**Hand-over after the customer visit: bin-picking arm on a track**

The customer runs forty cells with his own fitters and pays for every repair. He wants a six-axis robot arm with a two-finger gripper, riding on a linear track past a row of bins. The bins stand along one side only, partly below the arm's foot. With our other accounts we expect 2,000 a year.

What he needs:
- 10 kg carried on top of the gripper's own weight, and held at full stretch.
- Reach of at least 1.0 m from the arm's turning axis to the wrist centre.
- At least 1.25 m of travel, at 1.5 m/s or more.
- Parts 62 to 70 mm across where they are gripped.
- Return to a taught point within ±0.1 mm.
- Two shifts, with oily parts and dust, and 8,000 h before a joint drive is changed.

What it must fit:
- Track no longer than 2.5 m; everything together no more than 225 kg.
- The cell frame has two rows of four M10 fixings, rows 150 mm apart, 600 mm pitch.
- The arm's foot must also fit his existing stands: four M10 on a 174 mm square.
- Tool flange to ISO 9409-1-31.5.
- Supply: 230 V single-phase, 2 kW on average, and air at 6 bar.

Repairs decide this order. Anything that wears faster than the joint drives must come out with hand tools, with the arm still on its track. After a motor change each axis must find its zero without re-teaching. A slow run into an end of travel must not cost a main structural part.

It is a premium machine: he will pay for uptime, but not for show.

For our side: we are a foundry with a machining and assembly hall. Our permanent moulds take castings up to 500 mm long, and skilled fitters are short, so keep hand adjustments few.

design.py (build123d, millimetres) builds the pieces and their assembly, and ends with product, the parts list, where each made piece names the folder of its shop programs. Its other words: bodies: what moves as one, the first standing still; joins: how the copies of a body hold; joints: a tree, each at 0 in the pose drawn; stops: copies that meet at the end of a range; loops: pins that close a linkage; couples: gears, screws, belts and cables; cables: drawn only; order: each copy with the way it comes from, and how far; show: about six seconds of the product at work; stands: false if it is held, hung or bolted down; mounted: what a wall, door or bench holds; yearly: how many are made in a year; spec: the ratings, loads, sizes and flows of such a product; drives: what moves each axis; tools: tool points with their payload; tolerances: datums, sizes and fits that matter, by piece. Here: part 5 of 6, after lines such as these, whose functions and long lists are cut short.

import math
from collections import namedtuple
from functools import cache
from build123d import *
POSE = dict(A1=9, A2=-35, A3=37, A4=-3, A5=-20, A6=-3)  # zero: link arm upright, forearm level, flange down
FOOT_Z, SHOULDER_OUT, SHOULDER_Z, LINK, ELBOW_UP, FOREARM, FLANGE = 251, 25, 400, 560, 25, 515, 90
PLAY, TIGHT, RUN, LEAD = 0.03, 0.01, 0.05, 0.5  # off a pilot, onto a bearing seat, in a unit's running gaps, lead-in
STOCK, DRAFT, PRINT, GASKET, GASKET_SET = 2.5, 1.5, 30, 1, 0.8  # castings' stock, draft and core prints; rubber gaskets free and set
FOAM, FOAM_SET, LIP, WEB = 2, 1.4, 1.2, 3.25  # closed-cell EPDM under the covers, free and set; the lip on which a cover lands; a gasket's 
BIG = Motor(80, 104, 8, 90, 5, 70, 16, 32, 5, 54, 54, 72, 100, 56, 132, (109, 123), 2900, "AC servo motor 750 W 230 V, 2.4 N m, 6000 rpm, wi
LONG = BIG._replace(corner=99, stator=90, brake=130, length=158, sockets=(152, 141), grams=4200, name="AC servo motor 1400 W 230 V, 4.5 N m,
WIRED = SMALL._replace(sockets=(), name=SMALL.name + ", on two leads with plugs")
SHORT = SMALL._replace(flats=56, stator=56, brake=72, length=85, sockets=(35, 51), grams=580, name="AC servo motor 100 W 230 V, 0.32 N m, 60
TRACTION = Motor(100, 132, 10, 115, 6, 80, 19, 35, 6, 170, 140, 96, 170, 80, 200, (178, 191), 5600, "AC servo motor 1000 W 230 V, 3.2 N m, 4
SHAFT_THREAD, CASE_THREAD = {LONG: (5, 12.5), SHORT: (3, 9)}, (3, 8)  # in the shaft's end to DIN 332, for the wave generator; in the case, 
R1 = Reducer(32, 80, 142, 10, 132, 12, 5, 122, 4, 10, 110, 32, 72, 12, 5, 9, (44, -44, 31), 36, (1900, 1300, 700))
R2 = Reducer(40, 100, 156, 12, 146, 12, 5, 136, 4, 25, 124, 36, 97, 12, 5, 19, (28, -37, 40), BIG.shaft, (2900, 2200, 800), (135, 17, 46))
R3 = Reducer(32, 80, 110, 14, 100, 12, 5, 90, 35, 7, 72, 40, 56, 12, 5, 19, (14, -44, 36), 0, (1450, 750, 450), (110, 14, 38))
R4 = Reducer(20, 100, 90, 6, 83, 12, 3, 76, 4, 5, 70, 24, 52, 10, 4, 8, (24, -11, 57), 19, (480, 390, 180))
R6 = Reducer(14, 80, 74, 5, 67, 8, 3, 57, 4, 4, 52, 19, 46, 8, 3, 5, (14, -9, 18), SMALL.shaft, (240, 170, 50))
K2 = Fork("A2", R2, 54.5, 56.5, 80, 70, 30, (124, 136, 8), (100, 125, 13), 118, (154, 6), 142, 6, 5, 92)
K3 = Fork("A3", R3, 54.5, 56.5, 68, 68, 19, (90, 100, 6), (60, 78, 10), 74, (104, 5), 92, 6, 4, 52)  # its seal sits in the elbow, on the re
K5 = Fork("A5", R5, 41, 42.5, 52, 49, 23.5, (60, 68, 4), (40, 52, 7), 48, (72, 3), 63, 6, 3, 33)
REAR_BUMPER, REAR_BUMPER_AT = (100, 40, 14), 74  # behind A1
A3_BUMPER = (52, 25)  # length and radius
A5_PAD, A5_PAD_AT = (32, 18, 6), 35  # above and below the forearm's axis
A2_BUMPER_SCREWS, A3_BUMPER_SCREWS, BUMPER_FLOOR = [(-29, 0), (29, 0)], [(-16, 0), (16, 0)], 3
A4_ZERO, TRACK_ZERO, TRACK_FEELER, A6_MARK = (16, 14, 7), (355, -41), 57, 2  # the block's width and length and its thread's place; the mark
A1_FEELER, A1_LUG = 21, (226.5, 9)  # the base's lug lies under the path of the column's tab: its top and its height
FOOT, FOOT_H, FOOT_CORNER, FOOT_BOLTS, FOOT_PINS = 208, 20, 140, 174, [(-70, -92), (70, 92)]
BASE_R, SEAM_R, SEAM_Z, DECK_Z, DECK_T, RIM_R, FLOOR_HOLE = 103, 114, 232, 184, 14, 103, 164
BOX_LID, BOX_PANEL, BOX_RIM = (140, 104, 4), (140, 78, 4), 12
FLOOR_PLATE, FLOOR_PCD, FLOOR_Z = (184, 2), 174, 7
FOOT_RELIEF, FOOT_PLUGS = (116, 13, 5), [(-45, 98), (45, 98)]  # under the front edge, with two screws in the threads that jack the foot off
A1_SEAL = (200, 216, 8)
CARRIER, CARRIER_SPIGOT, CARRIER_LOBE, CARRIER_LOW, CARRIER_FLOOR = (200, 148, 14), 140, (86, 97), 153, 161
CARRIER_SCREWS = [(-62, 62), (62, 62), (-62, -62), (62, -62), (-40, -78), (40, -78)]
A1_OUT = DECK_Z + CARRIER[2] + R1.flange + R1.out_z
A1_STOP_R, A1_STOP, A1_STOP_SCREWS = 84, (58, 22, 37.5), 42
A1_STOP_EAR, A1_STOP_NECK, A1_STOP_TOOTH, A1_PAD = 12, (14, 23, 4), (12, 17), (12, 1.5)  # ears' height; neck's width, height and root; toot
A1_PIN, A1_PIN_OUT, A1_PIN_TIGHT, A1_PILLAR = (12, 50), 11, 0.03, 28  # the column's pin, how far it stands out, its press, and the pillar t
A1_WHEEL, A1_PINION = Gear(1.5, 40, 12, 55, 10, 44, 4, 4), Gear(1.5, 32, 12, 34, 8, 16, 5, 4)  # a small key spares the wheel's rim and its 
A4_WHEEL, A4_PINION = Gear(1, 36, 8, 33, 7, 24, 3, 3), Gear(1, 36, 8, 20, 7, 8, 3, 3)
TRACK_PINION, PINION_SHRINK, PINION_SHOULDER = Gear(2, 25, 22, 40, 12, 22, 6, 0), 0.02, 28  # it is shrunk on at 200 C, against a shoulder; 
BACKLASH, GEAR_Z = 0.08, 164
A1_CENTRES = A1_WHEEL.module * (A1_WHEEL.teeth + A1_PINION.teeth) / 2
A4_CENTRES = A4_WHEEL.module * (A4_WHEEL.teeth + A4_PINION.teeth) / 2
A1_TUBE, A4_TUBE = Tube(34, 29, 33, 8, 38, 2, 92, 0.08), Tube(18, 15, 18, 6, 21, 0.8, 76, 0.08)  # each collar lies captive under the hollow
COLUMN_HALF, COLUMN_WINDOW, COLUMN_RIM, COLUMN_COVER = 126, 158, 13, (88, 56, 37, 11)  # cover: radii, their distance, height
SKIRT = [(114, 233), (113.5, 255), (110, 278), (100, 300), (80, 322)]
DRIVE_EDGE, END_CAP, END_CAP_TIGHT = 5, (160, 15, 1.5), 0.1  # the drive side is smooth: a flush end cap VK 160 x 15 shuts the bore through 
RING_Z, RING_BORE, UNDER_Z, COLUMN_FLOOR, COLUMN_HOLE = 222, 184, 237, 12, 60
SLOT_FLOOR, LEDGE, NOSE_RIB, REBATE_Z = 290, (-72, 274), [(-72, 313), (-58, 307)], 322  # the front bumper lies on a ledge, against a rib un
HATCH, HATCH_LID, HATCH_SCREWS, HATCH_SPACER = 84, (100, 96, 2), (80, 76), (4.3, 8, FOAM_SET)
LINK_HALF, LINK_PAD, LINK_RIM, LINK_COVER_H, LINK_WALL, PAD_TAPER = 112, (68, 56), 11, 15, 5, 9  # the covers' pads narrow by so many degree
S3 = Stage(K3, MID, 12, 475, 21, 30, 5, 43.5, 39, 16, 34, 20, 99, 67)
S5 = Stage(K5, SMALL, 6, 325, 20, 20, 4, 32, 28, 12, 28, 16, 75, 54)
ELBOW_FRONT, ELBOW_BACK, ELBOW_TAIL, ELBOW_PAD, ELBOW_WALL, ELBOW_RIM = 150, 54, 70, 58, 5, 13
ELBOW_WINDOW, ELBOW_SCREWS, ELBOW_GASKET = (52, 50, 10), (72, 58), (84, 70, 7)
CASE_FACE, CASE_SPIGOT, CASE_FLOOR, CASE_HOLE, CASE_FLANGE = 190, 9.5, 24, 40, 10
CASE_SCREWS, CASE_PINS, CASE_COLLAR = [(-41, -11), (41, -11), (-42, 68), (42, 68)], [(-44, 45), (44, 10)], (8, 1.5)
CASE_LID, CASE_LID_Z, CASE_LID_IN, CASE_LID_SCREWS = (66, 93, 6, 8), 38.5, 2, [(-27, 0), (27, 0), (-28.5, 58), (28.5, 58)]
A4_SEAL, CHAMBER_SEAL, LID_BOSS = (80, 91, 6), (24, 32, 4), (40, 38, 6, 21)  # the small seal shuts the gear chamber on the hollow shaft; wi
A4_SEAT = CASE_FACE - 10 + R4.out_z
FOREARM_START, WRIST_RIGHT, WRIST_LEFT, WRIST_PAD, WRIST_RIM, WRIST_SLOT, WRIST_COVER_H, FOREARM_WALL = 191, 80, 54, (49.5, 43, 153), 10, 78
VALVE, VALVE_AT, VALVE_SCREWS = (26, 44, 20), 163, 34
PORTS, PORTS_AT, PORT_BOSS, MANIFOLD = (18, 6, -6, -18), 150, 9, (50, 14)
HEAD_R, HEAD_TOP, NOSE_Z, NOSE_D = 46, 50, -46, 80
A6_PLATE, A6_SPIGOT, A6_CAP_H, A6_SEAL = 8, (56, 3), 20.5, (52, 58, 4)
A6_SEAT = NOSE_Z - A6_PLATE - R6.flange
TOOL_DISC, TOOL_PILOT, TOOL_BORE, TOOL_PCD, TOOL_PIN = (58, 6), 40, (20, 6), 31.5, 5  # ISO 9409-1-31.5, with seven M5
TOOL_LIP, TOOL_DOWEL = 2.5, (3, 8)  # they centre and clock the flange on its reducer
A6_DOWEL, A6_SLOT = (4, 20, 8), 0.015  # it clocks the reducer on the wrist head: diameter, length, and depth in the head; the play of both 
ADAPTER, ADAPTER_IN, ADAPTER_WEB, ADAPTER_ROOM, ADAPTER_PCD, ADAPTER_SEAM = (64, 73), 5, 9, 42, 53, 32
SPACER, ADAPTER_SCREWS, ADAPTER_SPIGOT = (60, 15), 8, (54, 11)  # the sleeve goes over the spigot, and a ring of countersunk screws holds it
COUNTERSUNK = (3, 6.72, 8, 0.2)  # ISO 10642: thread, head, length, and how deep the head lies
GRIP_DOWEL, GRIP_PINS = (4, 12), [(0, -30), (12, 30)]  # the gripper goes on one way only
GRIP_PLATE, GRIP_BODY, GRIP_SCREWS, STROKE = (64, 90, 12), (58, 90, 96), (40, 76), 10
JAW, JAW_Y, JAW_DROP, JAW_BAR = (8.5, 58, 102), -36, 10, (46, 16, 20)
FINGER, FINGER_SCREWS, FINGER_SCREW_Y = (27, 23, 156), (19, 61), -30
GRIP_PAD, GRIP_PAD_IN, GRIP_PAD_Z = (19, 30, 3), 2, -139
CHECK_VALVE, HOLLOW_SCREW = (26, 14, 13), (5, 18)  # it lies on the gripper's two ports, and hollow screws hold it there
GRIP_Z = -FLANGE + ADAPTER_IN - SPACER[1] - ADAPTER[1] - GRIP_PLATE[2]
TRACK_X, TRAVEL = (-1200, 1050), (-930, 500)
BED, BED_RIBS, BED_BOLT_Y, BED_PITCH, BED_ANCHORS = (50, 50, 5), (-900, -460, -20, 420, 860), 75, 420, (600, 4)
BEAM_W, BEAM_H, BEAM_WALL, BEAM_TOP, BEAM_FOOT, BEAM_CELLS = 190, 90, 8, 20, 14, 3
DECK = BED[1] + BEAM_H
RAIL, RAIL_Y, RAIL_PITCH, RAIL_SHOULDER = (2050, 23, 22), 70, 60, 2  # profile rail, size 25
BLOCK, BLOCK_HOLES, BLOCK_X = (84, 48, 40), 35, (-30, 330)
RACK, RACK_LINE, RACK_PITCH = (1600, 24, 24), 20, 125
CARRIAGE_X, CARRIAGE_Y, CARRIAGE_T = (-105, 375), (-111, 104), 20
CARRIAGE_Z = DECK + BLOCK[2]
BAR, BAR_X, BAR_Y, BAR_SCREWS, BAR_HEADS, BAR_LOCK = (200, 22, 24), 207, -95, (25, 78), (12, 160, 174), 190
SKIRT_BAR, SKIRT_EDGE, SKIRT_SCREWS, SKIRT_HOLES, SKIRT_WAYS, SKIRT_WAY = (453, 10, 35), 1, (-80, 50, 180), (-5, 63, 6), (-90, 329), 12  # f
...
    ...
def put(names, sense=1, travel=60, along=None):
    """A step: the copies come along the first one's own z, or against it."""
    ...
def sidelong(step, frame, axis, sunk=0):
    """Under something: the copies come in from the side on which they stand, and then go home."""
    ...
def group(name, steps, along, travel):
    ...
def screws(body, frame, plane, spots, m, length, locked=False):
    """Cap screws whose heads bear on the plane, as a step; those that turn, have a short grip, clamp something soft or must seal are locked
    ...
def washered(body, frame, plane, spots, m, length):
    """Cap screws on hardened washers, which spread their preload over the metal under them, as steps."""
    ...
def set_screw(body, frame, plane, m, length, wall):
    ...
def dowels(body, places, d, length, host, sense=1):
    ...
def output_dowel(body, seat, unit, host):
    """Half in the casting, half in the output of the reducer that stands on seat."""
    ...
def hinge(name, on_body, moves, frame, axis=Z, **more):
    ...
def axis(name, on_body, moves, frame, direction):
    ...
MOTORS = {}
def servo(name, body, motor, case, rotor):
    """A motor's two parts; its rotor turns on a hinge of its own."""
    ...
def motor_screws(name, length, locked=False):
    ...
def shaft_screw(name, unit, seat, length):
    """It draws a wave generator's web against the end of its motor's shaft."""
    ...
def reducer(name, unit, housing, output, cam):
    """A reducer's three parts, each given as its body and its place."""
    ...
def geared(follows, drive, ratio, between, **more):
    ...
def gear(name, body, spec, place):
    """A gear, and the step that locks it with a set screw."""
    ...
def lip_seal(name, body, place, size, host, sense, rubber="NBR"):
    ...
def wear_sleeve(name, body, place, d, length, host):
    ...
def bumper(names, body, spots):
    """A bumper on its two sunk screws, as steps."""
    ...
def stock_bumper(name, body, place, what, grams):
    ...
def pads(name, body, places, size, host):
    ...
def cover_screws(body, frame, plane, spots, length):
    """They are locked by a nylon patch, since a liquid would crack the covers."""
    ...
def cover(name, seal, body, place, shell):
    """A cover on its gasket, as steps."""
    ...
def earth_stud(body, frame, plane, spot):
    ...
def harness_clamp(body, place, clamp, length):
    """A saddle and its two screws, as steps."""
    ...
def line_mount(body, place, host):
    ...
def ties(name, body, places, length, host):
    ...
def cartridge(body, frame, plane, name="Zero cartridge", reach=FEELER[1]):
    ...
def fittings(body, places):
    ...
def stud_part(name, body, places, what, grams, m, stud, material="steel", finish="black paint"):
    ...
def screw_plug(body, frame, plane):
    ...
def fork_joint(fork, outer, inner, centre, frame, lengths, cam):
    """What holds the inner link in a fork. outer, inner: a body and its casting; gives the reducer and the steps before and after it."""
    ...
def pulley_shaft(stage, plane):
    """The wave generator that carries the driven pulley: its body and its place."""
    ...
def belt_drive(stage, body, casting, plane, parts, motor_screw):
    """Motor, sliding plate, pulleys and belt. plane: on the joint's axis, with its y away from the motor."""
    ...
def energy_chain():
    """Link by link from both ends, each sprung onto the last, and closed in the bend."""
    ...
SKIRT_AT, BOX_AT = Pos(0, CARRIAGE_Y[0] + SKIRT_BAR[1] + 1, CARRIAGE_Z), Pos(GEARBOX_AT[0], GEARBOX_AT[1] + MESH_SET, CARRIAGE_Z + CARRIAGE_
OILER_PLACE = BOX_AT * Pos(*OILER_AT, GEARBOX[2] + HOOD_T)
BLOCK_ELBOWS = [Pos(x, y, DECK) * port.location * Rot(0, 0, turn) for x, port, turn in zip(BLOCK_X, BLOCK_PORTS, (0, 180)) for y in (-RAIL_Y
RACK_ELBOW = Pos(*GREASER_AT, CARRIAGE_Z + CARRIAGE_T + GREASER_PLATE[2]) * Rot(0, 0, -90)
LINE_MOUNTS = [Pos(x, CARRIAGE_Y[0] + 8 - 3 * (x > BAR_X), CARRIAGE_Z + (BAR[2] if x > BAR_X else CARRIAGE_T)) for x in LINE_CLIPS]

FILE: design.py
def build_track():
    channels = made("Bed channel", "frame", [Pos(TRACK_MID, k * (BEAM_W / 2 - BED[0]), BED[1] / 2) * Rot(0, 0, 90 - 90 * k) * Rot(-90, 0, 0) for k in (-1, 1)], "mild steel S235", "#1546a0 paint")
    ribs = [made("Bed rib", "frame", [right(x, k * (BEAM_W + BED[2] - BED[0]) / 2, BED[1] / 2).location for x in BED_RIBS], "mild steel S235", "#1546a0 paint") for k in (-1, 1)]
    JOINS.extend([rib, host, "weld"] for host, side in zip(channels, ribs) for rib in side)
    beam = made("Beam", "frame", Pos(0, 0, BED[1]), "aluminium 6063-T6", "#3b3c42 anodised aluminium")
    bolts = bought("Bed bolt with thread lock", "frame", spots_on(WORLD, down(BED[1] - BED[2]), [(x, y) for x in BED_BOLTS for y in (-BED_BOLT_Y, BED_BOLT_Y)]), "ISO4017 M8x20")
    wall = CHAIN_MID - TROUGH[0] / 2
    arms = made("Trough arm", "frame", [Pos(x, wall - 2 * TROUGH_ARM[1], BED[2]) for x in TROUGH_ARMS], "mild steel S235", "#1546a0 paint")
    JOINS.extend([arm, channels[1], "weld"] for arm in arms)
    steps = [put(channels, along=Z), put(ribs[0], along=[0, -1, 0]), put(ribs[1], along=Y), put(arms, along=Y), put(beam), *sidelong(put(bolts, 1, 21), WORLD, Y),
             put(made("Chain trough", "frame", Pos(sum(TROUGH_X) / 2, CHAIN_MID, 0), "aluminium 6063-T6", "aluminium"), along=Y), *sidelong(screws("frame", WORLD, front(TROUGH_ARM[1] - wall), TROUGH_SCREWS, 6, 14, True), WORLD, Z)]
    guide = f"profile rail size 25, {RAIL[0]} long, with two carriages, 26.5 kN"
    for y in (-RAIL_Y, RAIL_Y):
        rail = bought("Profile rail", "frame", Pos(RAIL_MID, y, DECK), guide, "bearing steel", "ground steel", 6600)
        pair = bought("Rail block", "carriage", [Pos(x, y, DECK) for x in BLOCK_X], guide, "bearing steel", "ground steel", 510,
                      threads=[thread(p, 6, 9) for p in on(up(BLOCK[2]), corners(BLOCK_HOLES, BLOCK_HOLES))] + [thread(port, 5, 6) for port in BLOCK_PORTS])
        steps += [put(rail), screws("frame", WORLD, up(DECK + 13), [(RAIL_MID + x, y) for x in RAIL_HOLES], 6, 25), put(pair, along=X, travel=1150)]
    steps += [fittings("carriage", BLOCK_ELBOWS[:2]), fittings("carriage", BLOCK_ELBOWS[2:])]
    rack = bought("Rack", "frame", Pos(RACK_MID, RACK_LINE, DECK), f"gear rack module 2, 24 x 24, {RACK[0]} long, hardened and ground", "steel", "ground steel", 6400)
    steps += [put(rack), screws("frame", WORLD, up(DECK + 13), [(RACK_MID + x, RACK_SCREW_Y) for x in RACK_HOLES], 6, 25),
              put(made("End stop", "frame", [Pos(*spot, DECK) for spot in END_STOPS], BILLET, BLACK)), screws("frame", WORLD, up(DECK + 35), STOP_SCREWS, 10, 50)]
    JOINTS.append({"name": "track", "type": "slide", "on": "frame", "moves": "carriage", "at": [0, 0, CARRIAGE_Z], "axis": X, "range": list(TRAVEL)})

    deck, box, what = Pos(0, 0, CARRIAGE_Z), BOX_AT, f"servo angle gearbox, hypoid, {GEARBOX_RATIO} to 1, 60 N m"
    flange = box * GEARBOX_INPUT.location * FLIP
    carriage, wedges = made("Carriage", "carriage", deck, BILLET, BLACK), made("Wedge", "carriage", [Pos(x, 0, 0) for x in (-WEDGE_X, WEDGE_X)], BILLET, BLACK)
    sunk = TRACK_DOWEL[1] / 2
    bench = [put(carriage), dowels("carriage", spots_on(deck, up(-sunk), DATUM_PINS), *TRACK_DOWEL, carriage, -1), dowels("carriage", spots_on(deck, up(CARRIAGE_T - sunk), WEDGE_PINS), *TRACK_DOWEL, carriage),
             put(wedges), screws("carriage", deck, down(0), [(x, -y) for x, y in WEDGE_SCREWS], 8, 35)]
    gearbox = bought("Gearbox housing", "carriage", box, what, "aluminium", "#a9a9a6 paint", 5200, threads=[thread(*t) for t in GEARBOX_THREADS])
    gearbox += bought("Gearbox output shaft", "track pinion", box * Rot(0, 0, 90), what, "alloy steel", STEEL, 1100) + bought("Gearbox input shaft", "track rotor", box, what, "alloy steel", STEEL, 300)
    pinion = made("Track pinion", "track pinion", box * Pos(0, 0, OUTPUT_END) * Rot(0, 0, 90), GEAR_STEEL, "blackened steel")
    JOINS.append([pinion[0], gearbox[1], "press"])
    hinge("track pinion", "carriage", "track pinion", box)
    motor = servo("track", "carriage", TRACTION, flange * Rot(0, 0, 90), flange)
    geared("track pinion", "track", 360 / (math.pi * TRACK_PINION.module * TRACK_PINION.teeth), [pinion[0], rack[0]])
    geared("track rotor", "track pinion", GEARBOX_RATIO, [gearbox[2], gearbox[1]], unit=True)
    slide = box * Pos(0, 0, -GEARBOX_PLATE[2])
    drive = [put(gearbox), put(pinion, -1), put(motor, -1), motor_screws("track", 20), put(made("Gearbox plate", "carriage", slide, BILLET, "aluminium"), -1), screws("carriage", slide, down(0), corners(*GEARBOX_SCREWS), 8, 25)]
    bench += [dowels("carriage", spots_on(deck, up(CARRIAGE_T - sunk - 1), JACK_PIN), *TRACK_DOWEL, carriage), *group("track drive", drive, Z, 80),
              set_screw("carriage", slide, JACK_PLANE, 5, 12, GEARBOX_PLATE[1] / 2 - JACK_Y - TRACK_DOWEL[0] / 2 + MESH_SET - PLAY), *washered("carriage", deck, up(CARRIAGE_T + GEARBOX_PLATE[2]), SLOT_SCREWS, 8, 30)]
    felt_at, what = deck * Pos(*GREASER_AT, CARRIAGE_T - GREASER_DROP) * Rot(0, 0, 90), f"felt lubricating gear, module {TRACK_PINION.module}, {GREASER[0]} teeth, on a hollow axle M{GREASER_AXLE[2]}"
    top, hanger = up(GREASER_DROP + GREASER_PLATE[2]), deck * Pos(*GREASER_AT, CARRIAGE_T)
    greaser = bought("Rack greaser axle", "carriage", felt_at, what, "steel", STEEL, 80, threads=[thread(top, GREASER_AXLE[2], GREASER_PLATE[2], True), thread(top, 5, 6)]) + bought("Rack greaser", "rack greaser", felt_at, what, "felt", "grey felt", 7)
    hinge("rack greaser", "carriage", "rack greaser", felt_at)
    geared("rack greaser", "track", 360 / (math.pi * TRACK_PINION.module * GREASER[0]), [greaser[1], rack[0]])
    skirt, bar = SKIRT_AT, Pos(BAR_X, BAR_Y, CARRIAGE_Z + CARRIAGE_MID)
    buffer_bar = made("Buffer bar", "carriage", bar, BILLET, "aluminium")
    bench += [put(made("Carriage skirt", "carriage", skirt, C45, "zinc steel"), -1), screws("carriage", skirt, up(CARRIAGE_T - 6), [(x, -SKIRT_BAR[1] / 2) for x in SKIRT_SCREWS], 4, 20),
              put(buffer_bar, along=[0, -1, 0]), screws("carriage", bar, front(BAR[1] - 7), [(x, 0) for x in BAR_SCREWS], 6, 25), screws("carriage", bar, BAR_TOP, [(x, 0) for x in BAR_HEADS], 5, 12, True),
              *(line_mount("carriage", place, host) for place, host in zip(LINE_MOUNTS, (carriage, buffer_bar))), *group("greaser", [put(made("Greaser plate", "carriage", hanger, BILLET, "aluminium")), put(greaser, -1, 30), fittings("carriage", [RACK_ELBOW])], Z, 80),
              screws("carriage", hanger, up(GREASER_PLATE[2]), GREASER_SCREWS, 5, 20)]
    steps += [*group("carriage", bench, Z, 80), screws("carriage", deck, up(CARRIAGE_T - 7), BLOCK_SCREWS, 6, 20), cartridge("carriage", deck, up(CARRIAGE_T, *TRACK_ZERO), "Long zero cartridge", TRACK_FEELER)]
    buffer = f"hydraulic end buffer {BUFFER_D} x {{}} with polyurethane cap, M8"
    steps += [stud_part("End buffer", "carriage", spots_on(deck, left(-CARRIAGE_X[0], 0, CARRIAGE_MID), [(y, 0) for y in LEFT_BUFFERS]), buffer.format(BUFFER_L), 190, 8, 13),
              stud_part("End buffer", "carriage", spots_on(bar, right(BAR[0], -BAR[1] / 2)), buffer.format(BUFFER_L), 190, 8, 13), set_screw("carriage", bar, front(BAR[1], BAR_LOCK), 6, 6, BAR[1] / 2 - 4 - PLAY / 2),
              stud_part("Long end buffer", "carriage", spots_on(deck, right(CARRIAGE_X[1], SHOCK_Y, CARRIAGE_MID)), buffer.format(SHOCK_L), 300, 8, 13)]
    hood, oiler = box * Pos(0, HOOD_T - GEARBOX[1] / 2, GEARBOX[2] + HOOD_T) * FLIP, OILER_PLACE
    steps += [put(made("Gearbox hood", "carriage", hood, "steel DC01", "#c9c9c6 paint"), -1, 130), screws("carriage", box, GEARBOX_FRONT.offset(HOOD_T), HOOD_SCREWS, 6, 10, True),
              put(bought("Grease distributor", "carriage", oiler, "progressive grease distributor, five outlets, with cycle switch", "steel", "zinc steel", 240)),
              screws("carriage", oiler, up(OILER[2]), [(x, 0) for x in row(0, OILER[0] - 12, 2)], 5, 45),
              put(made("Chain bracket", "carriage", Pos(BRACKET_X, CARRIAGE_Y[1] + 2 * BRACKET[1], CHAIN_UNDER) * FLIP, "mild steel S235", "black paint"), along=Y),
              screws("carriage", deck, rear(-CARRIAGE_Y[1] - BRACKET[1], 0, CARRIAGE_MID), [(-x, 0) for x in BRACKET_SCREWS], 6, 14, True),
              *energy_chain(), put(bought("Supply connector", "frame", Pos(SUPPLY_X, CHAIN_MID, TROUGH[2]), "heavy-duty modular connector, 400 V 16 A, with signal and air modules, keyed", "aluminium", "grey paint", 520)),
              screws("frame", WORLD, up(TROUGH[2] + 6), SUPPLY_SCREWS, 5, 14), *earth_stud("frame", WORLD, up(TROUGH[2]), TROUGH_EARTH)]
    seat, pins = made("Adapter plate", "carriage", F0, "aluminium 7075-T6", "aluminium"), spots_on(F0, up(-8), FOOT_PINS)
    diamond = bought("Diamond pin", "carriage", pins[1] * Rot(0, 0, math.degrees(math.atan2(*FOOT_PINS[1][::-1]))), "diamond locating pin 8 m6 x 16 with collar, head 7.95, hardened", "steel", STEEL, 5)
    JOINS.append([diamond[0], seat[0], "press"])
    steps += [dowels("carriage", spots_on(F0, up(-ADAPTER_PLATE[2] - sunk), [spot]), *TRACK_DOWEL, [wedge]) for spot, wedge in zip(PLATE_PINS, wedges)]
    return steps + [put(seat), screws("carriage", F0, up(-9), PLATE_SCREWS, 8, 20, True), dowels("carriage", pins[:1], 8, 16, seat), put(diamond, 1, 21)]


LID_AT, PANEL_AT = (F0 * face.offset(GASKET_SET).location for face in (BOX_BACK_FACE, BOX_UNDER_FACE))
ELBOW_PLATE_AT, FOREARM_PLATE_AT = F3 * left(STANDOFF - K3.web).location, F4 * left(-K5.cheek).location
COUPLER_AT = ELBOW_PLATE_AT * COUPLER_SEAT.location
CLAMP_AT = {name: frame * seat.location for name, frame, seat in (
    ("base", F0, BASE_CLAMP_SEAT), ("column", C2, COLUMN_CLAMP_SEAT), ("link", F2, LINK_CLAMP_SEAT), ("elbow", ELBOW_PLATE_AT, ELBOW_CLAMP_SEATS[0]),
    ("loom", ELBOW_PLATE_AT, ELBOW_CLAMP_SEATS[1]), ("forearm", FOREARM_PLATE_AT, FOREARM_CLAMP_SEAT), ("wrist", F4, WRIST_CLAMP_SEAT))}

def build_base():
    base, rise = made("Base", "carriage", F0, CASTING, "#b4b4b2 paint"), way(F0, 0, 0, 1)
    washers = bought("Foot washer", "carriage", spots_on(F0, up(FOOT_H), corners(FOOT_BOLTS, FOOT_BOLTS)), "ISO7089 M10")
    steps = [put(base), put(made("Floor gasket", "carriage", F0 * down(FLOOR_Z).location, "rubber EPDM", "black rubber")),
             put(made("Floor plate", "carriage", F0 * down(FLOOR_Z - GASKET_SET).location, SHEET, "aluminium")), screws("carriage", F0, down(FLOOR_Z - GASKET_SET - FLOOR_PLATE[1]), ring(FLOOR_PCD, 6), 4, 10, True),
             screws("carriage", F0, down(FOOT_RELIEF[2]), FOOT_PLUGS, 4, 6, True)]
    steps = [*group("foot", steps, rise, 40), *sidelong(put(washers, 1, 40), F0, X), screws("carriage", F0, up(FOOT_H + 2), corners(FOOT_BOLTS, FOOT_BOLTS), 10, 35)]

    seat, face = up(A1_OUT - R1.out_z).location, F0 * Pos(0, A1_CENTRES, CARRIER_LOW)
    rotor = face * Rot(0, 0, 180 / A1_PINION.teeth)
    axis("A1", "carriage", "column", F0, Z)
    hinge("A1 input", "carriage", "A1 input", F0 * seat)
    parts = reducer("A1", R1, ("carriage", F0 * seat), ("column", F1 * seat), ("A1 input", F0 * seat))
    motor = servo("A1", "carriage", BIG, face, rotor)
    wheel, wheel_lock = gear("A1 wheel", "A1 input", A1_WHEEL, F0 * Pos(0, 0, GEAR_Z))
    pinion, pinion_lock = gear("A1 pinion", "A1 rotor", A1_PINION, rotor * Pos(0, 0, GEAR_Z + A1_PINION.face - CARRIER_LOW) * FLIP)
    geared("A1 input", "A1", R1.ratio + 1, [parts[2], parts[1]], unit=True)
    geared("A1 rotor", "A1 input", -A1_WHEEL.teeth / A1_PINION.teeth, [pinion[0], wheel[0]])
    carrier, tube = made("A1 carrier", "carriage", F0, BILLET, "aluminium"), made("A1 cable tube", "carriage", F0 * Pos(0, 0, CARRIER_LOW), "acetal (POM)", "white plastic")
    JOINS.append([tube[0], carrier[0], "press"])
    drive = [put(carrier), put(tube), *group("A1 gearing", [put(parts), put(wheel, -1), wheel_lock], rise, 110), screws("carriage", F0 * seat, up(0), ring(R1.pcd, R1.n), R1.m, 20),
             *group("A1 motor", [put(motor), put(pinion, -1), pinion_lock], way(F0, 0, 0, -1), 50), motor_screws("A1", 16),
             stud_part("Grease nipple", "carriage", spots_on(F0, A1_NIPPLE), "flush grease nipple DIN 3405 A M6", 2, 6, 5.5, "steel", "zinc steel"), *harness_clamp("carriage", CLAMP_AT["base"], CLAMP, 12)]
    top = up(DECK_Z + CARRIER[2])
    post = F0 * Pos(0, -A1_STOP_R, top.origin.Z)
    stop = made("A1 stop", "carriage", post, "cast steel", "blackened steel")
    cushions = pads("Stop pad", "carriage", [post * side(A1_STOP_TOOTH[0] / 2, TOOTH_AT, A1_STOP[2] - A1_PAD[0] / 2).location for side in (right, left)], STOP_PAD, stop)
    steps += [*group("A1 drive", drive, rise, 240), screws("carriage", F0, top, CARRIER_SCREWS, 8, 30),
              *group("A1 stop", [put(stop), *cushions], rise, 50), screws("carriage", post, up(A1_STOP_EAR), [(x, 0) for x in row(0, A1_STOP_SCREWS, 2)], 8, 25),
              lip_seal("A1", "carriage", F0 * Pos(0, 0, SEAM_Z - A1_SEAL[2] - 1), A1_SEAL, base, 1)]

    def board(name, frame, spots):
        posts = bought("Standoff", "carriage", [frame * FLIP * Pos(x, -y) for x, y in spots], "hexagon standoff M3 x 8, male and female, with thread sealant", "brass", "nickel", 2, threads=[thread(up(0), 3, 4, True), thread(up(STANDOFF), 3, STANDOFF - 1)])
        middle = [sum(v) / len(spots) for v in zip(*spots)]
        return [put(posts, 1, 8), put(made(name, "carriage", frame * Pos(*middle, -STANDOFF) * FLIP, "FR4", "green"), 1, 20), screws("carriage", frame, down(-STANDOFF - 1.6), [(x, -y) for x, y in spots], 3, 6)]

    panel = [put(made("Connector panel", "carriage", PANEL_AT, SHEET, "aluminium"))]
    uses = ["motor socket M25, 26 poles, 400 V, 8 A lasting and 20 A peak, keyed, with its plug", "data socket M16, 12 poles, 24 V 2 A, keyed, with its plug", "bulkhead push-in fitting M12, from 6 to 4 mm tube", "M12 socket, 8 poles, A-coded, 24 V 2 A, with its plug", "panel fuse holder 5 x 20 with fast 1 A fuse"]
    for (name, spot, hole, d, length), use in zip(SOCKETS, uses):
        panel += [put(bought(name, "carriage", spots_on(PANEL_AT, up(BOX_PANEL[2]), [spot]), use, "brass", "nickel", round(d * d * length / 400), threads=[thread(up(0), hole, BOX_PANEL[2] + 10, True, 1)]), 1, 20),
                  put(bought(f"Panel nut M{hole}", "carriage", spots_on(PANEL_AT, down(0), [(spot[0], -spot[1])]), f"panel nut M{hole}x1", "brass", "nickel", round(hole / 4.5), threads=[thread(up(3), hole, 3, False, 1)]), 1, 14)]
    panel += earth_stud("carriage", PANEL_AT, up(BOX_PANEL[2]), EARTH_AT)
    panel.append(stud_part("Breather", "carriage", spots_on(PANEL_AT, up(BOX_PANEL[2]), [BREATHER_AT]), "membrane breather M5 with sealing ring", 3, 5, VENT_STUD, "brass", "nickel"))
    return steps + [put(made("Panel gasket", "carriage", F0 * BOX_UNDER_FACE.location, "rubber EPDM", "black rubber"), 1, 10), *group("panel", panel + board("Memory board", PANEL_AT, MEMORY_POSTS), way(PANEL_AT, 0, 0, 1), 30),
                    screws("carriage", PANEL_AT, up(BOX_PANEL[2]), BOX_PANEL_SCREWS, 4, 10, True), put(made("Lid gasket", "carriage", F0 * BOX_BACK_FACE.location, "rubber EPDM", "black rubber"), 1, 10),
                    *group("box lid", [put(made("Box lid", "carriage", LID_AT, SHEET, "#b4b4b2 paint")), *board("Converter board", LID_AT, corners(*RDC_HOLES))], way(LID_AT, 0, 0, 1), 40), screws("carriage", LID_AT, up(BOX_LID[2]), BOX_LID_SCREWS, 4, 10, True)]


def elbow_harness():
    """The plate with its clamps and the coupler comes in through the elbow's front, and is screwed to its standoffs through the bearing's bore."""
    posts = bought("Long standoff", "elbow", spots_on(F3, left(-K3.web), ELBOW_POSTS), f"hexagon standoff M4 x {STANDOFF}, male and female, with thread lock", "steel", "zinc steel", 3, threads=[thread(up(0), 4, STANDOFF, True), thread(up(STANDOFF), 4, STANDOFF - 1)])
    what = "modular coupler with its plugs: three ways for motors, 250 V 6 A, four for signals and one for 4 mm air, keyed and latched"
    bench = [put(made("Elbow harness plate", "elbow", ELBOW_PLATE_AT, "steel DC01", "zinc steel")), *harness_clamp("elbow", CLAMP_AT["elbow"], MID_CLAMP, 6), *harness_clamp("elbow", CLAMP_AT["loom"], LOOM_CLAMP, 6),
             put(bought("Motor coupler", "elbow", COUPLER_AT, what, "PA6", "black plastic", 45)), screws("elbow", COUPLER_AT, up(COUPLER_FOOT[1]), COUPLER_SCREWS, 3, 6, True)]
    return [put(posts, 1, 12), {"group": "elbow harness", "steps": bench}, {"put": ["@elbow harness"], "path": [way(F3, 0, -90, 36), way(F3, 12, 0, 3), way(F3, 0, -150, 0)]},
            screws("elbow", ELBOW_PLATE_AT, up(HARNESS_SHEET), ELBOW_POSTS, 4, 8, True)]


def forearm_harness():
    """The plate with its clamp comes in through the left cheek's window, and is screwed through it."""
    bench = [put(made("Forearm harness plate", "forearm", FOREARM_PLATE_AT, "steel DC01", "zinc steel")), *harness_clamp("forearm", CLAMP_AT["forearm"], LOOM_CLAMP, 6)]
    return [{"group": "forearm harness", "steps": bench}, {"put": ["@forearm harness"], "path": [way(F4, 0, -52, 9), way(F4, -130, 0, 0)]},
            {**screws("forearm", FOREARM_PLATE_AT, up(HARNESS_SHEET), FOREARM_PLATE_SCREWS, 4, 12), "travel": 120}]


def build_arm():
    column, link = made("Column", "column", F1, CASTING, WHITE), made("Link arm", "link arm", F2, CASTING, WHITE)
    elbow, forearm, head = made("Elbow housing", "elbow", F3, CASTING, WHITE), made("Forearm", "forearm", F4, CASTING, WHITE), made("Wrist head", "wrist", F5, CASTING, WHITE)
    hatch = F1 * Pos(0, 0, SLOT_FLOOR)
    pin = bought("Stop pin", "column", F1 * Pos(0, A1_STOP_R, UNDER_Z - A1_PIN_OUT), "hardened dowel pin {} m6 x {}, steel, ISO 8734".format(*A1_PIN), "steel", STEEL, 42)
    JOINS.append([pin[0], column[0], "press"])
    bench = [put(column), put(pin, -1, A1_PIN[1]), output_dowel("column", F1 * Pos(0, 0, A1_OUT - R1.out_z), R1, column), wear_sleeve("A1", "column", F1 * down(SKIRT[0][1]).location, A1_SEAL[0], SKIRT[0][1] - RING_Z, column), cartridge("column", F1, ZERO_A1, "A1 zero cartridge", A1_FEELER), cartridge("column", F1, ZERO_A2)]
    bench += bumper(made("Front A2 bumper", "column", F1 * FRONT_SEAT.location, "rubber NBR", BUMPER_WHITE), "column", A2_BUMPER_SCREWS)
    bench += bumper(stock_bumper("Rear A2 bumper", "column", F1 * REAR_SEAT.location, "{} x {} x {}".format(*REAR_BUMPER), round(math.prod(REAR_BUMPER) / 870)), "column", A2_BUMPER_SCREWS)
    steps = [*group("column", bench, way(F0, 0, 0, 1), 40),
             *washered("column", F1, up(A1_OUT + COLUMN_FLOOR), ring(R1.out_pcd, R1.out_n), R1.out_m, 20), put(made("Hatch gasket", "column", hatch, "foam", "black rubber"), 1, 240),
             put(bought("Hatch spacer", "column", spots_on(hatch, up(0), corners(*HATCH_SCREWS)), "spacer washer {} x {} x {}".format(*HATCH_SPACER), "aluminium", "aluminium", 0.1), 1, 10),
             put(made("Hatch lid", "column", hatch * Pos(0, 0, FOAM_SET), SHEET, WHITE), 1, 240), screws("column", hatch, up(FOAM_SET + HATCH_LID[2]), corners(*HATCH_SCREWS), 4, 8, True)]

    # A2: the motor lies in the link arm's barrel and turns the wave generator through the reducer's output face
    face, seat, outward = F2 * right(K2.web).location, F2 * left(-K2.right).location, F2 * left(0).location
    parts, seal, bolts, support = fork_joint(K2, ("column", column), ("link arm", link), C2, F2, (25, 16, 16), ("A2 rotor", seat))
    motor, guard = servo("A2", "link arm", LONG, face * Rot(0, 0, 45), face * Rot(0, 0, 180)), made("A2 cable guard", "link arm", outward, GUIDE_PLASTIC, "white plastic")
    cushion = stock_bumper("A3 bumper", "link arm", F2 * A3_SEAT.location, "half round, {} x R{}".format(*A3_BUMPER), 58)
    geared("A2 rotor", "A2", -R2.ratio - 1, [parts[2], parts[1]], unit=True)
    steps += [seal, *group("link arm", [put(link), output_dowel("link arm", seat, R2, link), *bumper(cushion, "link arm", A3_BUMPER_SCREWS), cartridge("link arm", F2, ZERO_A3)], way(F2, 0, 0, 1), 240), put(parts, -1, 110), *bolts, put(motor, -1, 220), motor_screws("A2", 20),
              shaft_screw("A2", R2, seat, 16), *support, *group("A2 guard", [put(guard), *ties("Ribbon tie", "link arm", [outward * plane.location for plane in GUARD_TIES], 140, guard)], way(F2, -1, 0, 0), 110),
              screws("link arm", outward, up(GUARD_SEAT + GUARD_FLANGE), GUARD_SCREWS, CASE_THREAD[0], 10, True), *harness_clamp("column", CLAMP_AT["column"], CLAMP, 8)]

    plane = C3 * right(0).location
    parts, seal, bolts, support = fork_joint(K3, ("link arm", link), ("elbow", elbow), C3, F3, (25, 20, 12), pulley_shaft(S3, plane))
    gearing, drive = belt_drive(S3, "link arm", link, plane, parts, 12)
    steps += [*group("elbow", [put(elbow), output_dowel("elbow", F3 * left(-K3.right).location, R3, elbow), seal], way(F2, 0, 0, 1), 180), *gearing, *bolts, *elbow_harness(), *support, *drive, *harness_clamp("link arm", CLAMP_AT["link"], MID_CLAMP, 10)]

    plane = F4 * wrist_plane(1, 0).location
    parts, seal, bolts, support = fork_joint(K5, ("forearm", forearm), ("wrist", head), C5, F5, (12, 14, 8), pulley_shaft(S5, plane))
    gearing, drive = belt_drive(S5, "forearm", forearm, plane, parts, 10)
    valve = F4 * wrist_plane(1, K5.right, VALVE_AT).location
    cushions = pads("A5 pad", "forearm", spots_on(F4, front(FOREARM - WRIST_SLOT), [(0, -A5_PAD_AT), (0, A5_PAD_AT)]), A5_PAD, forearm)
    wrist = [put(forearm), *cushions, *forearm_harness(), cartridge("forearm", F4, ZERO_A5), seal, *group("wrist head", [put(head), *(set_screw("wrist", F5, port, 4, 4, 4.2) for port in HEAD_PORTS)], way(F4, 0, -1, 0), 140), *gearing, *bolts, *support, *drive,
             put(bought("Valve block", "forearm", valve, "5/3 solenoid valve, exhaust centre, 24 V 1 W, 3 to 7 bar, 10 Hz, with a manifold with two M5 ports, an M5 exhaust and a sensor socket", "aluminium", "aluminium", 100,
                        threads=[thread(port, 5, 6) for port in VALVE_PORTS])), screws("forearm", valve, up(5), [(x, 0) for x in row(0, VALVE_SCREWS, 2)], 3, 12),
             put(made("Port gasket", "forearm", valve * Pos(0, VALVE_AT - PORTS_AT, MANIFOLD_TOP), "foam", "black rubber"), 1, 10),
             *harness_clamp("forearm", CLAMP_AT["wrist"], LEAD_CLAMP, 8)]

    # A6: motor, reducer and cap in line, on one ring of screws
    seat, face, cap = down(A6_SEAT).location, F5 * down(NOSE_Z + A6_SPIGOT[1]).location, F5 * down(A6_SEAT + R6.flange - 0.3).location
    axis("A6", "wrist", "flange", F5, Z)
    motor = servo("A6", "wrist", SHORT, face * Rot(0, 0, 180), face)
    parts = reducer("A6", R6, ("wrist", F5 * seat), ("flange", F6 * seat), ("A6 rotor", F5 * seat))
    geared("A6 rotor", "A6", -R6.ratio - 1, [parts[2], parts[1]], unit=True)
    ring_cap, tool = made("A6 cap", "wrist", cap, BILLET, BLACK), F6 * down(A6_SEAT - R6.out_z).location
    flange = made("Tool flange", "flange", tool, GEAR_STEEL, STEEL)
    wrist += [dowels("wrist", spots_on(F5, down(NOSE_Z + A6_DOWEL[2]), [(0, -R6.pcd / 2)]), *A6_DOWEL[:2], head),
              *group("A6 motor", [put(made("A6 motor plate", "wrist", F5 * Pos(0, 0, NOSE_Z), BILLET, WHITE)), put(motor, -1), motor_screws("A6", 10)], way(F5, 0, 0, -1), 120), put(parts), shaft_screw("A6", R6, F5 * seat, 10), put(ring_cap),
              screws("wrist", F5, down(A6_SEAT - 6), ring(R6.pcd, R6.n), R6.m, 25), lip_seal("A6", "wrist", cap * Pos(0, 0, A6_CAP_H - A6_SEAL[2] - 0.5), A6_SEAL, ring_cap, 1),
              *group("tool flange", [put(flange), dowels("flange", spots_on(tool, up(-TOOL_DOWEL[1] / 2 - 0.5), TOOL_DOWEL_AT), *TOOL_DOWEL, flange, -1),
                                     dowels("flange", spots_on(tool, up(TOOL_H - ADAPTER_IN), TOOL_HOLES[:1]), TOOL_PIN, 24, flange)], way(tool, 0, 0, 1), 40),
              screws("flange", tool, up(TOOL_DISC[1] - 3), ring(R6.out_pcd, R6.out_n), R6.out_m, 8, True)]
    outward = F5 * left(0).location
    drum = made("A5 cable drum", "wrist", outward, GUIDE_PLASTIC, "white plastic")
    wrist += [*group("A5 drum", [put(drum), *ties("Drum tie", "wrist", [outward * Pos(0, 0, DRUM_TIE)], 100, drum)], way(F5, -1, 0, 0), 60), screws("wrist", outward, up(DRUM_FOOT + DRUM_SEAT), [(0, 0)], CASE_THREAD[0], 16, True)]

    # A4: the reducer's flange turns with the forearm, its output stands on the gear case
    back, teeth = way(F3, 0, 1, 0), ELBOW_FRONT + CASE_FLOOR - R4.out_m - 2
    lid_s = ELBOW_FRONT + CASE_LID_IN - CASE_LID[2]
    seat, lid_at, pinion_at = F3 * rear(A4_SEAT, 0, ELBOW_UP).location, F3 * front(lid_s).location, F3 * rear(teeth, 0, ELBOW_UP + A4_CENTRES).location * Rot(0, 0, 180 / A4_PINION.teeth)
    axis("A4", "elbow", "forearm", F4, (0, -1, 0))
    hinge("A4 input", "elbow", "A4 input", seat * FLIP)
    parts = reducer("A4", R4, ("forearm", F4 * rear(A4_SEAT).location), ("elbow", seat), ("A4 input", seat))
    motor = servo("A4", "elbow", WIRED, lid_at * Pos(0, ELBOW_UP + A4_CENTRES) * Rot(0, 0, 180), pinion_at * Pos(0, 0, teeth - lid_s) * FLIP)
    wheel, wheel_lock = gear("A4 wheel", "A4 input", A4_WHEEL, seat * Pos(0, 0, A4_SEAT - teeth))
    pinion, pinion_lock = gear("A4 pinion", "A4 rotor", A4_PINION, pinion_at)
    geared("A4 input", "A4", -R4.ratio, [parts[2], parts[0]], unit=True)
    geared("A4 rotor", "A4 input", -A4_WHEEL.teeth / A4_PINION.teeth, [pinion[0], wheel[0]])
    case, gear_lid = made("A4 gear case", "elbow", F3, CASTING, WHITE), made("A4 gear lid", "elbow", lid_at, BILLET, "aluminium")
    tube = made("A4 cable tube", "elbow", lid_at * Pos(0, ELBOW_UP, -LID_BOSS[2]), "acetal (POM)", "white plastic")
    chamber = lip_seal("A4 chamber", "elbow", lid_at * Pos(0, ELBOW_UP, CASE_LID[2] - CHAMBER_SEAL[2]), CHAMBER_SEAL, gear_lid, 1, "FKM")
    JOINS.append([tube[0], gear_lid[0], "press"])
    wrist += [put(parts), screws("forearm", F4, rear(A4_SEAT), ring(R4.pcd, R4.n), R4.m, 14), lip_seal("A4", "forearm", F4 * front(FOREARM_START + 0.3).location, A4_SEAL, forearm, -1), put(wheel), wheel_lock,
              *group("A4 case", [put(case), wear_sleeve("A4", "elbow", F3 * front(CASE_FACE, 0, ELBOW_UP).location, A4_SEAL[0], CASE_SPIGOT, case), screw_plug("elbow", F3, CASE_PLUG)], back, 60),
              cartridge("elbow", F3, ZERO_A4), *washered("elbow", F3, rear(ELBOW_FRONT + CASE_FLOOR, 0, ELBOW_UP), ring(R4.out_pcd, R4.out_n), R4.out_m, 14),
              *group("A4 motor", [put(gear_lid), put(tube, 1, 20), {**chamber, "travel": A4_TUBE.length}, put(motor, -1), motor_screws("A4", 10, True), put(pinion, -1), pinion_lock], back, 90), screws("elbow", F3, rear(lid_s), CASE_LID_SCREWS, 3, 12)]
    pins, apart = spots_on(F3, front(ELBOW_FRONT - 6), CASE_PINS), Vector(CASE_PINS[1]) - Vector(CASE_PINS[0])
    diamond = bought("Small diamond pin", "elbow", pins[1] * Pos(0, 0, 12) * Rot(0, 0, math.degrees(math.atan2(apart.Y, apart.X))) * FLIP, "diamond locating pin 5 m6 x 12 with collar, head 4.95, hardened", "steel", STEEL, 2)
    JOINS.append([diamond[0], case[0], "press"])
    steps += [dowels("elbow", pins[:1], 5, 12, elbow), *group("forearm", [*wrist, put(diamond, 1, 17)], way(F3, 0, -1, 0), 130), *sidelong(screws("elbow", F3, front(ELBOW_FRONT + CASE_FLANGE), CASE_SCREWS, 5, 20), F3, X, CASE_FACE - ELBOW_FRONT - CASE_FLANGE)]

    cap = bought("A2 end cap", "column", F1 * right(COLUMN_HALF, *A2_AT).location, "gearbox end cap VK {} x {}, sheet steel with a rim of NBR, painted".format(*END_CAP), "steel", WHITE, 260)
    JOINS.append([cap[0], column[0], "press"])
    steps += [put(cap, 1, 30), *cover("Column cover", "Column gasket", "column", F1 * left(COLUMN_HALF, *A2_AT).location, COLUMN_SHELL)]
    for side in (right, left):
        steps += cover("Link cover", "Link gasket", "link arm", C3 * side(LINK_HALF).location, LINK_SHELL)
    steps += cover("Wrist belt cover", "Wrist gasket", "forearm", F4 * wrist_plane(1, WRIST_RIGHT).location, WRIST_SHELL)
    steps += cover("Wrist cable cover", "Wrist gasket", "forearm", F4 * wrist_plane(-1, WRIST_LEFT).location, WRIST_SHELL)
    plug = bought("Sensor plug", "forearm", WRIST_PORTS[2], "angled sensor connector M5, 4 poles, 24 V 1 A, keyed", "brass", "nickel", 6, threads=[thread(up(0), 5, 4.5, True)])
    return steps + [put(made("Elbow gasket", "elbow", F3 * ELBOW_SEAT.location, "foam", "black rubber")), put(made("Elbow cover", "elbow", F3 * ELBOW_SEAT.location, COVER_PLASTIC, COVER_WHITE)),
                    cover_screws("elbow", F3, ELBOW_SEAT.offset(FOAM_SET + 2), corners(*ELBOW_SCREWS), 8), fittings("forearm", WRIST_PORTS[1::2]), put(plug, 1, 10),
                    stud_part("Silencer", "forearm", WRIST_PORTS[:1], "sintered bronze silencer M5", 2, 5, VENT_STUD, "brass", "nickel")]


WRIST_PORTS = [F4 * wrist_plane(1, WRIST_RIGHT + FOAM_SET + WRIST_COVER_H).location * Pos(x, -PORTS_AT) * Rot(0, 0, 120) for x in PORTS]
GRIP = F6 * Pos(0, 0, GRIP_Z)
GRIP_PORTS = [GRIP * rear(-GRIP_BODY[1] / 2, x, -16).location * Rot(0, 0, 90) for x in (-8, 8)]


def build_gripper():
    first, at = (F6 * down(ADAPTER_IN - FLANGE - h).location for h in (0, SPACER[1]))
    what = "pneumatic parallel gripper with double-acting cylinder, bore 40, rack and pinion, 6 bar, 750 N, with jaw sensors"
    adapter, top, sunk = made("Tool adapter", "flange", at, BILLET, BLACK), made("Gripper plate", "flange", GRIP, BILLET, "aluminium"), GRIP_DOWEL[1] / 2
    sleeve, (m, _, length, deep) = made("Adapter sleeve", "flange", at * Pos(0, 0, ADAPTER_SEAM), BILLET, BLACK), COUNTERSUNK
    radial = [put(bought(f"Countersunk screw M{m}x{length} with thread lock", "flange", spots_on(at, plane), f"ISO10642 M{m}x{length}"), 1, length + 2) for plane in adapter_ring(SLEEVE_R - deep, ADAPTER_SEAM)]
    steps = [put(made("Tool spacer", "flange", first, BILLET, "aluminium"), 1, 40),
             put(adapter, 1, 20), screws("flange", at, up(ADAPTER_IN + ADAPTER_WEB), TOOL_HOLES[1:], 5, 30), screw_plug("flange", at, ADAPTER_PLUG),
             *group("adapter sleeve", [put(sleeve), dowels("flange", spots_on(at, up(ADAPTER[1] - sunk), ADAPTER_DOWEL), *GRIP_DOWEL, sleeve)], way(at, 0, 0, 1), 20), *radial,
             put(top, -1, 20), screws("flange", GRIP, down(5.5), ring(ADAPTER_PCD, 4), 5, 16),
             dowels("flange", spots_on(GRIP, up(-sunk), GRIP_PINS), *GRIP_DOWEL, top, -1)]
    ports = [thread(p, 5, 12) for p in on(up(0), corners(*GRIP_SCREWS))] + [thread(rear(-GRIP_BODY[1] / 2, x, -16), 5, 7) for x in (-8, 8)]
    unit, fingers = bought("Gripper body", "flange", GRIP, what, "aluminium", "#b9b6ae anodised aluminium", 1250, threads=ports), []
    for hand, side, k in (("Right", right, 1), ("Left", left, -1)):
        body = f"{hand.lower()} jaw"
        unit += bought(f"{hand} jaw", body, GRIP, what, "steel", STEEL, 330, threads=[thread(side(JAW_X + JAW[0], FINGER_SCREW_Y, -z), 5, JAW[0]) for z in FINGER_SCREWS])
        JOINTS.append({"name": body, "type": "slide", "on": "flange", "moves": body, "at": point(GRIP, 0, 0, JAW_BARS), "axis": way(GRIP, k, 0, 0), "range": [0, STROKE]})
        finger = made(f"{hand} finger", body, GRIP, C45, "grey steel")
        pad = bought("Grip pad", body, GRIP * pad_seat(k).location, "waffled gripper pad {} x {} x {}, NBR 60 Shore A".format(*GRIP_PAD), "rubber NBR", "#77777a rubber", 2)
        JOINS.append([pad[0], finger[0], "glue"])
        fingers += [*group(f"{hand.lower()} finger", [put(finger), put(pad, 1, 10)], way(GRIP, k, 0, 0), 60), screws(body, GRIP, side(JAW_X + FINGER[0] - 5.5), [(k * FINGER_SCREW_Y, -z) for z in FINGER_SCREWS], 5, 20)]
    geared("left jaw", "right jaw", 1, [unit[2], unit[1]], unit=True)
    check = bought("Check valve", "flange", GRIP * rear(-GRIP_BODY[1] / 2, 0, -16).location, "pilot-operated check valve for the closing port, with hand vent, O-rings and two push-in mouths for 4 mm tube, 3 to 7 bar", "aluminium", "aluminium", 12)
    hollow = bought("Hollow screw M5x18", "flange", [port * Pos(0, 0, CHECK_VALVE[2]) for port in GRIP_PORTS], "hollow screw M5x18 with sealing ring", "steel", "zinc steel", 3, threads=[thread(up(0), *HOLLOW_SCREW, True)])
    return steps + [put(unit, -1, 20), *sidelong(screws("flange", GRIP, up(GRIP_PLATE[2] - 5.5), corners(*GRIP_SCREWS), 5, 16), GRIP, Y, 5.5), *fingers, put(check, 1, 10), put(hollow, 1, HOLLOW_SCREW[1] + 2)]

ORDER = build_track() + build_base() + build_arm() + build_gripper()


# ======== Harness, hoses and grease lines ========

CABLES = []
POWER, FEEDBACK, AIR, SIGNAL, GREASE = (5, "orange rubber"), (4, "grey rubber"), (4, "#1f6fd0 plastic"), (4, "black rubber"), (4, "#e3d36b plastic")
MAIN_POWER, LIGHT_POWER, EARTH = (7, "orange rubber"), (4, "orange rubber"), (5, "#9fc23a plastic")


def at(body, frame, *spots):
    """Stations of a cable: a body, a place and, where three more numbers give it, the line along which something holds it."""
    return [(body, Vector(point(frame, *spot[:3])), Vector(way(frame, *spot[3:])).normalized() if spot[3:] else None) for spot in spots]


def about_x(body, frame, *spots):
    """Stations round a fork's axis: x, radius, and angle from the top toward the front; then the line, along x, outward and round."""
    return [station for x, r, a, *line in spots for station in at(body, frame * Rot(a, 0, 0), (x, 0, r, *((line[0], -line[2], line[1]) if line else ())))]


def headings(stations):
    steps = [(b[1] - a[1]) for a, b in zip(stations, stations[1:])]
    free = [steps[0].normalized(), *((a.normalized() * b.length + b.normalized() * a.length).normalized() for a, b in zip(steps, steps[1:])), steps[-1].normalized()]
    return [heading if line is None else line * math.copysign(1, line.dot(heading)) for (*_, line), heading in zip(stations, free)]


def lay(kind, *runs):
    stations = [station for run in runs for station in run]
    CABLES.append({"d": kind[0], "finish": kind[1], "through": [[body, [round(v, 2) for v in spot], [round(v, 3) for v in heading]] for (body, spot, _), heading in zip(stations, headings(stations))]})


def strand(trunk, across, r, angle, twist=0):
    """One cable of a bundle, r off its middle; with a twist from station to station it coils."""
    out, u = [], Vector(across)
    for k, ((body, spot, _), heading) in enumerate(zip(trunk, headings(trunk))):
        u = (u - heading * u.dot(heading)).normalized()
        out.append((body, spot + (u * cos(angle + k * twist) + heading.cross(u) * sin(angle + k * twist)) * r, None if twist else heading))
    return out


def clamped(body, name, clamp, sense=1):
    """The straight through a clamp's two ties."""
    return at(body, CLAMP_AT[name], *[(sense * x, 0, clamp.height, *X) for x in row(0, clamp.span - 10, 2)])


def motor_lead(name, k, reach=8):
    """The last straight into a motor's power socket (0) or resolver socket (1)."""
    _, body, case, motor = MOTORS[name]
    x, y, z = socket_spots(motor)[k]
    return at(body, case, (x + reach, y, z), (x, y, z))


def socket_lead(k, outside=False, r=0, angle=0):
    """The first straight from a socket of the connector panel, inside the box or behind its plug."""
    _, (x, y), _, _, length = SOCKETS[k]
    return at("carriage", PANEL_AT, *[(x + r * cos(angle), y + r * sin(angle), z) for z in ((BOX_PANEL[2] + length, BOX_PANEL[2] + length + 8) if outside else (-10, -20))])


def board_lead(spot):
    return at("carriage", LID_AT * Pos(0, 0, -STANDOFF) * FLIP, (*spot, 1.6), (*spot, 16))


# The lines that pass A1, each with its radius and angle in that bundle: the ten of the A2 ribbon in their order, and the A2 motor's own two
LINES = {("air", 2): (7.7, 45), ("signal", 3): (7.7, 75), ("A6", 0): (7.7, 105), ("A6", 1): (7.7, 135), ("A3", 0): (6.2, 0), ("A3", 1): (7.7, 315),
         ("A4", 0): (3.2, 105), ("A4", 1): (7.7, 285), ("A5", 0): (3.2, 285), ("A5", 1): (7.7, 255), ("A2", 0): (6.2, 180), ("A2", 1): (7.7, 225)}
# Those that pass A3, in the order of the coupler's ways, each with its places in the link arm's bundle and in the wrist loom
LOOM = {("A6", 0): ((5.2, 0), (4.5, 0)), ("A6", 1): ((5.2, 51), (4.5, 72)), ("A5", 0): ((0, 0), (0, 0)), ("A5", 1): ((5.2, 103), (4.5, 144)),
        ("air", 2): ((5.2, 309), (4.5, 288)), ("signal", 3): ((5.2, 154), (4.5, 216)), ("A4", 0): ((5, 257), None), ("A4", 1): ((5.2, 206), None)}
LOOP_U, LOOP_MIDDLE, BEND = -118, 59.6, 3.25  # the A2 loop's U as drawn (at -140 with A2 at -100, at -62 with A2 at 135) and its radius; fixed bends, in diameters
ROUND = (0, 0, 1)


def a2_ribbon(k):
    """From the column's clamp along the wall, round the rolling U onto the guard, under its ties, through its comb, and out into the barrel."""
    z, d, height, groove, angle = ribbon_line(k)
    drum, pad, middle, u = GUARD_R[1] + height, GUARD_PAD[2], LOOP_MIDDLE + 0.4 * RIBBON[k // 2][1], LOOP_U - POSE["A2"]
    roll, bend = middle - drum, min(BEND * d, z - GUARD_COMB[2] + 0.5)
    ride = lambda a: drum + (GUARD_PAD[0] - GUARD_R[1] + 0.7 * (a != pad)) * cos(2 * min(max(abs(a - pad) - 14, 0), 45)) ** 2  # up onto the flat pad under the ties
    turn = lambda t: angle - math.degrees(bend * (1 - sin(t)) / drum)
    wall = about_x("column", C2, (-z, middle + roll - 7, 100), *[(-z, middle + roll, a, *ROUND) for a in (60, 25, -10)])
    loop = [*[(-z, middle + roll, a, *ROUND) for a in (u + 66, u + 33, u)], *[(-z, math.hypot(middle + roll * cos(t), roll * sin(t)), u - math.degrees(math.atan2(roll * sin(t), middle + roll * cos(t)))) for t in (45, 90, 135)],
            *[(-z, ride(a), a, *ROUND) for a in (u, pad - 14, pad, *range(pad + 14, round(turn(0)) - 12, 28))]]
    comb = [(bend * (1 - cos(t)) - z, ride(turn(t)) * (1 - t / 90) + groove * t / 90, turn(t), sin(t), 0, cos(t)) for t in (0, 45, 90)]
    mouth, bend = F2 * Rot(angle, 0, 0) * Pos(-GUARD_COMB[1], 0, groove) * Rot(-0.85 * angle, 0, 0), BEND * d
    out = at("link arm", mouth, *[(bend * sin(t), 0, bend * (1 - cos(t)), cos(t), 0, sin(t)) for t in (0, 45, 90)])
    return wall + about_x("link arm", F2, *loop, *comb) + out + at("link arm", F2, (bend - GUARD_COMB[1] + 1.5 * k, 14 - 2 * k + 2 * (d - 4), 66 + 5 * d))


def a2_clock_spring(k):
    """A lead of the A2 motor, 470 long from the clamp, coils round its cap: 405 degrees with A2 at 135, 640 at -100."""
    x, end = K2.web - LONG.sockets[k] - 1 - 2 * k, POSE["A2"] - 45 - 351
    turns = [(x, 32.5 + 42 * (1 - n / 13) ** 3.3, 80 + (end - 80) * n / 13) for n in range(1, 14)]
    return about_x("column", C2, (x + 12 - 5 * k, 66, 104), (x + 2, 67, 72), *turns[:4]) + about_x("link arm", C2, *turns[4:])


def a5_clock_spring(k):
    """A lead of the A6 motor, from the forearm's clamp: about two turns in a plane of its own, which close by half a turn as A5 runs to -210; then down the drum to its tie and its socket."""
    plane, (neck, neck_z), drum, socket = SPRING_PLANES[k], DRUM_NECK, DRUM_BODY[0] + RIBBON_TOP / 2, 180 * (1 - k)
    rise, inner, outer = plane - neck_z, socket + POSE["A5"] + 105, 900
    coils = []
    for a in (outer + (inner - outer) * n / 18 for n in range(18)):
        free = min((a - inner) / 170, 1)
        coils.append((-plane, drum + (SPRING_R - SPRING_PITCH * (outer - a) / 360 - drum) * free * free * (3 - 2 * free), a))
    cone = [(-neck_z - rise * sin(t), DRUM_LEADS + (drum - DRUM_LEADS) * sin(min(t * rise / 17, 90)), socket + 105 * (1 - cos(t))) for t in (90, 68, 46, 24)]
    clamp = at("forearm", CLAMP_AT["wrist"], *[(x, 0, plane + WRIST_CLAMP_SEAT.origin.X, *X) for x in (5, -5)])
    return clamp + about_x("forearm", C5, *coils[:9]) + about_x("wrist", C5, *coils[9:]) + about_x("wrist", F5, *cone, *[(-z, DRUM_LEADS, socket, *X) for z in (neck_z - 1, DRUM_FOOT)])
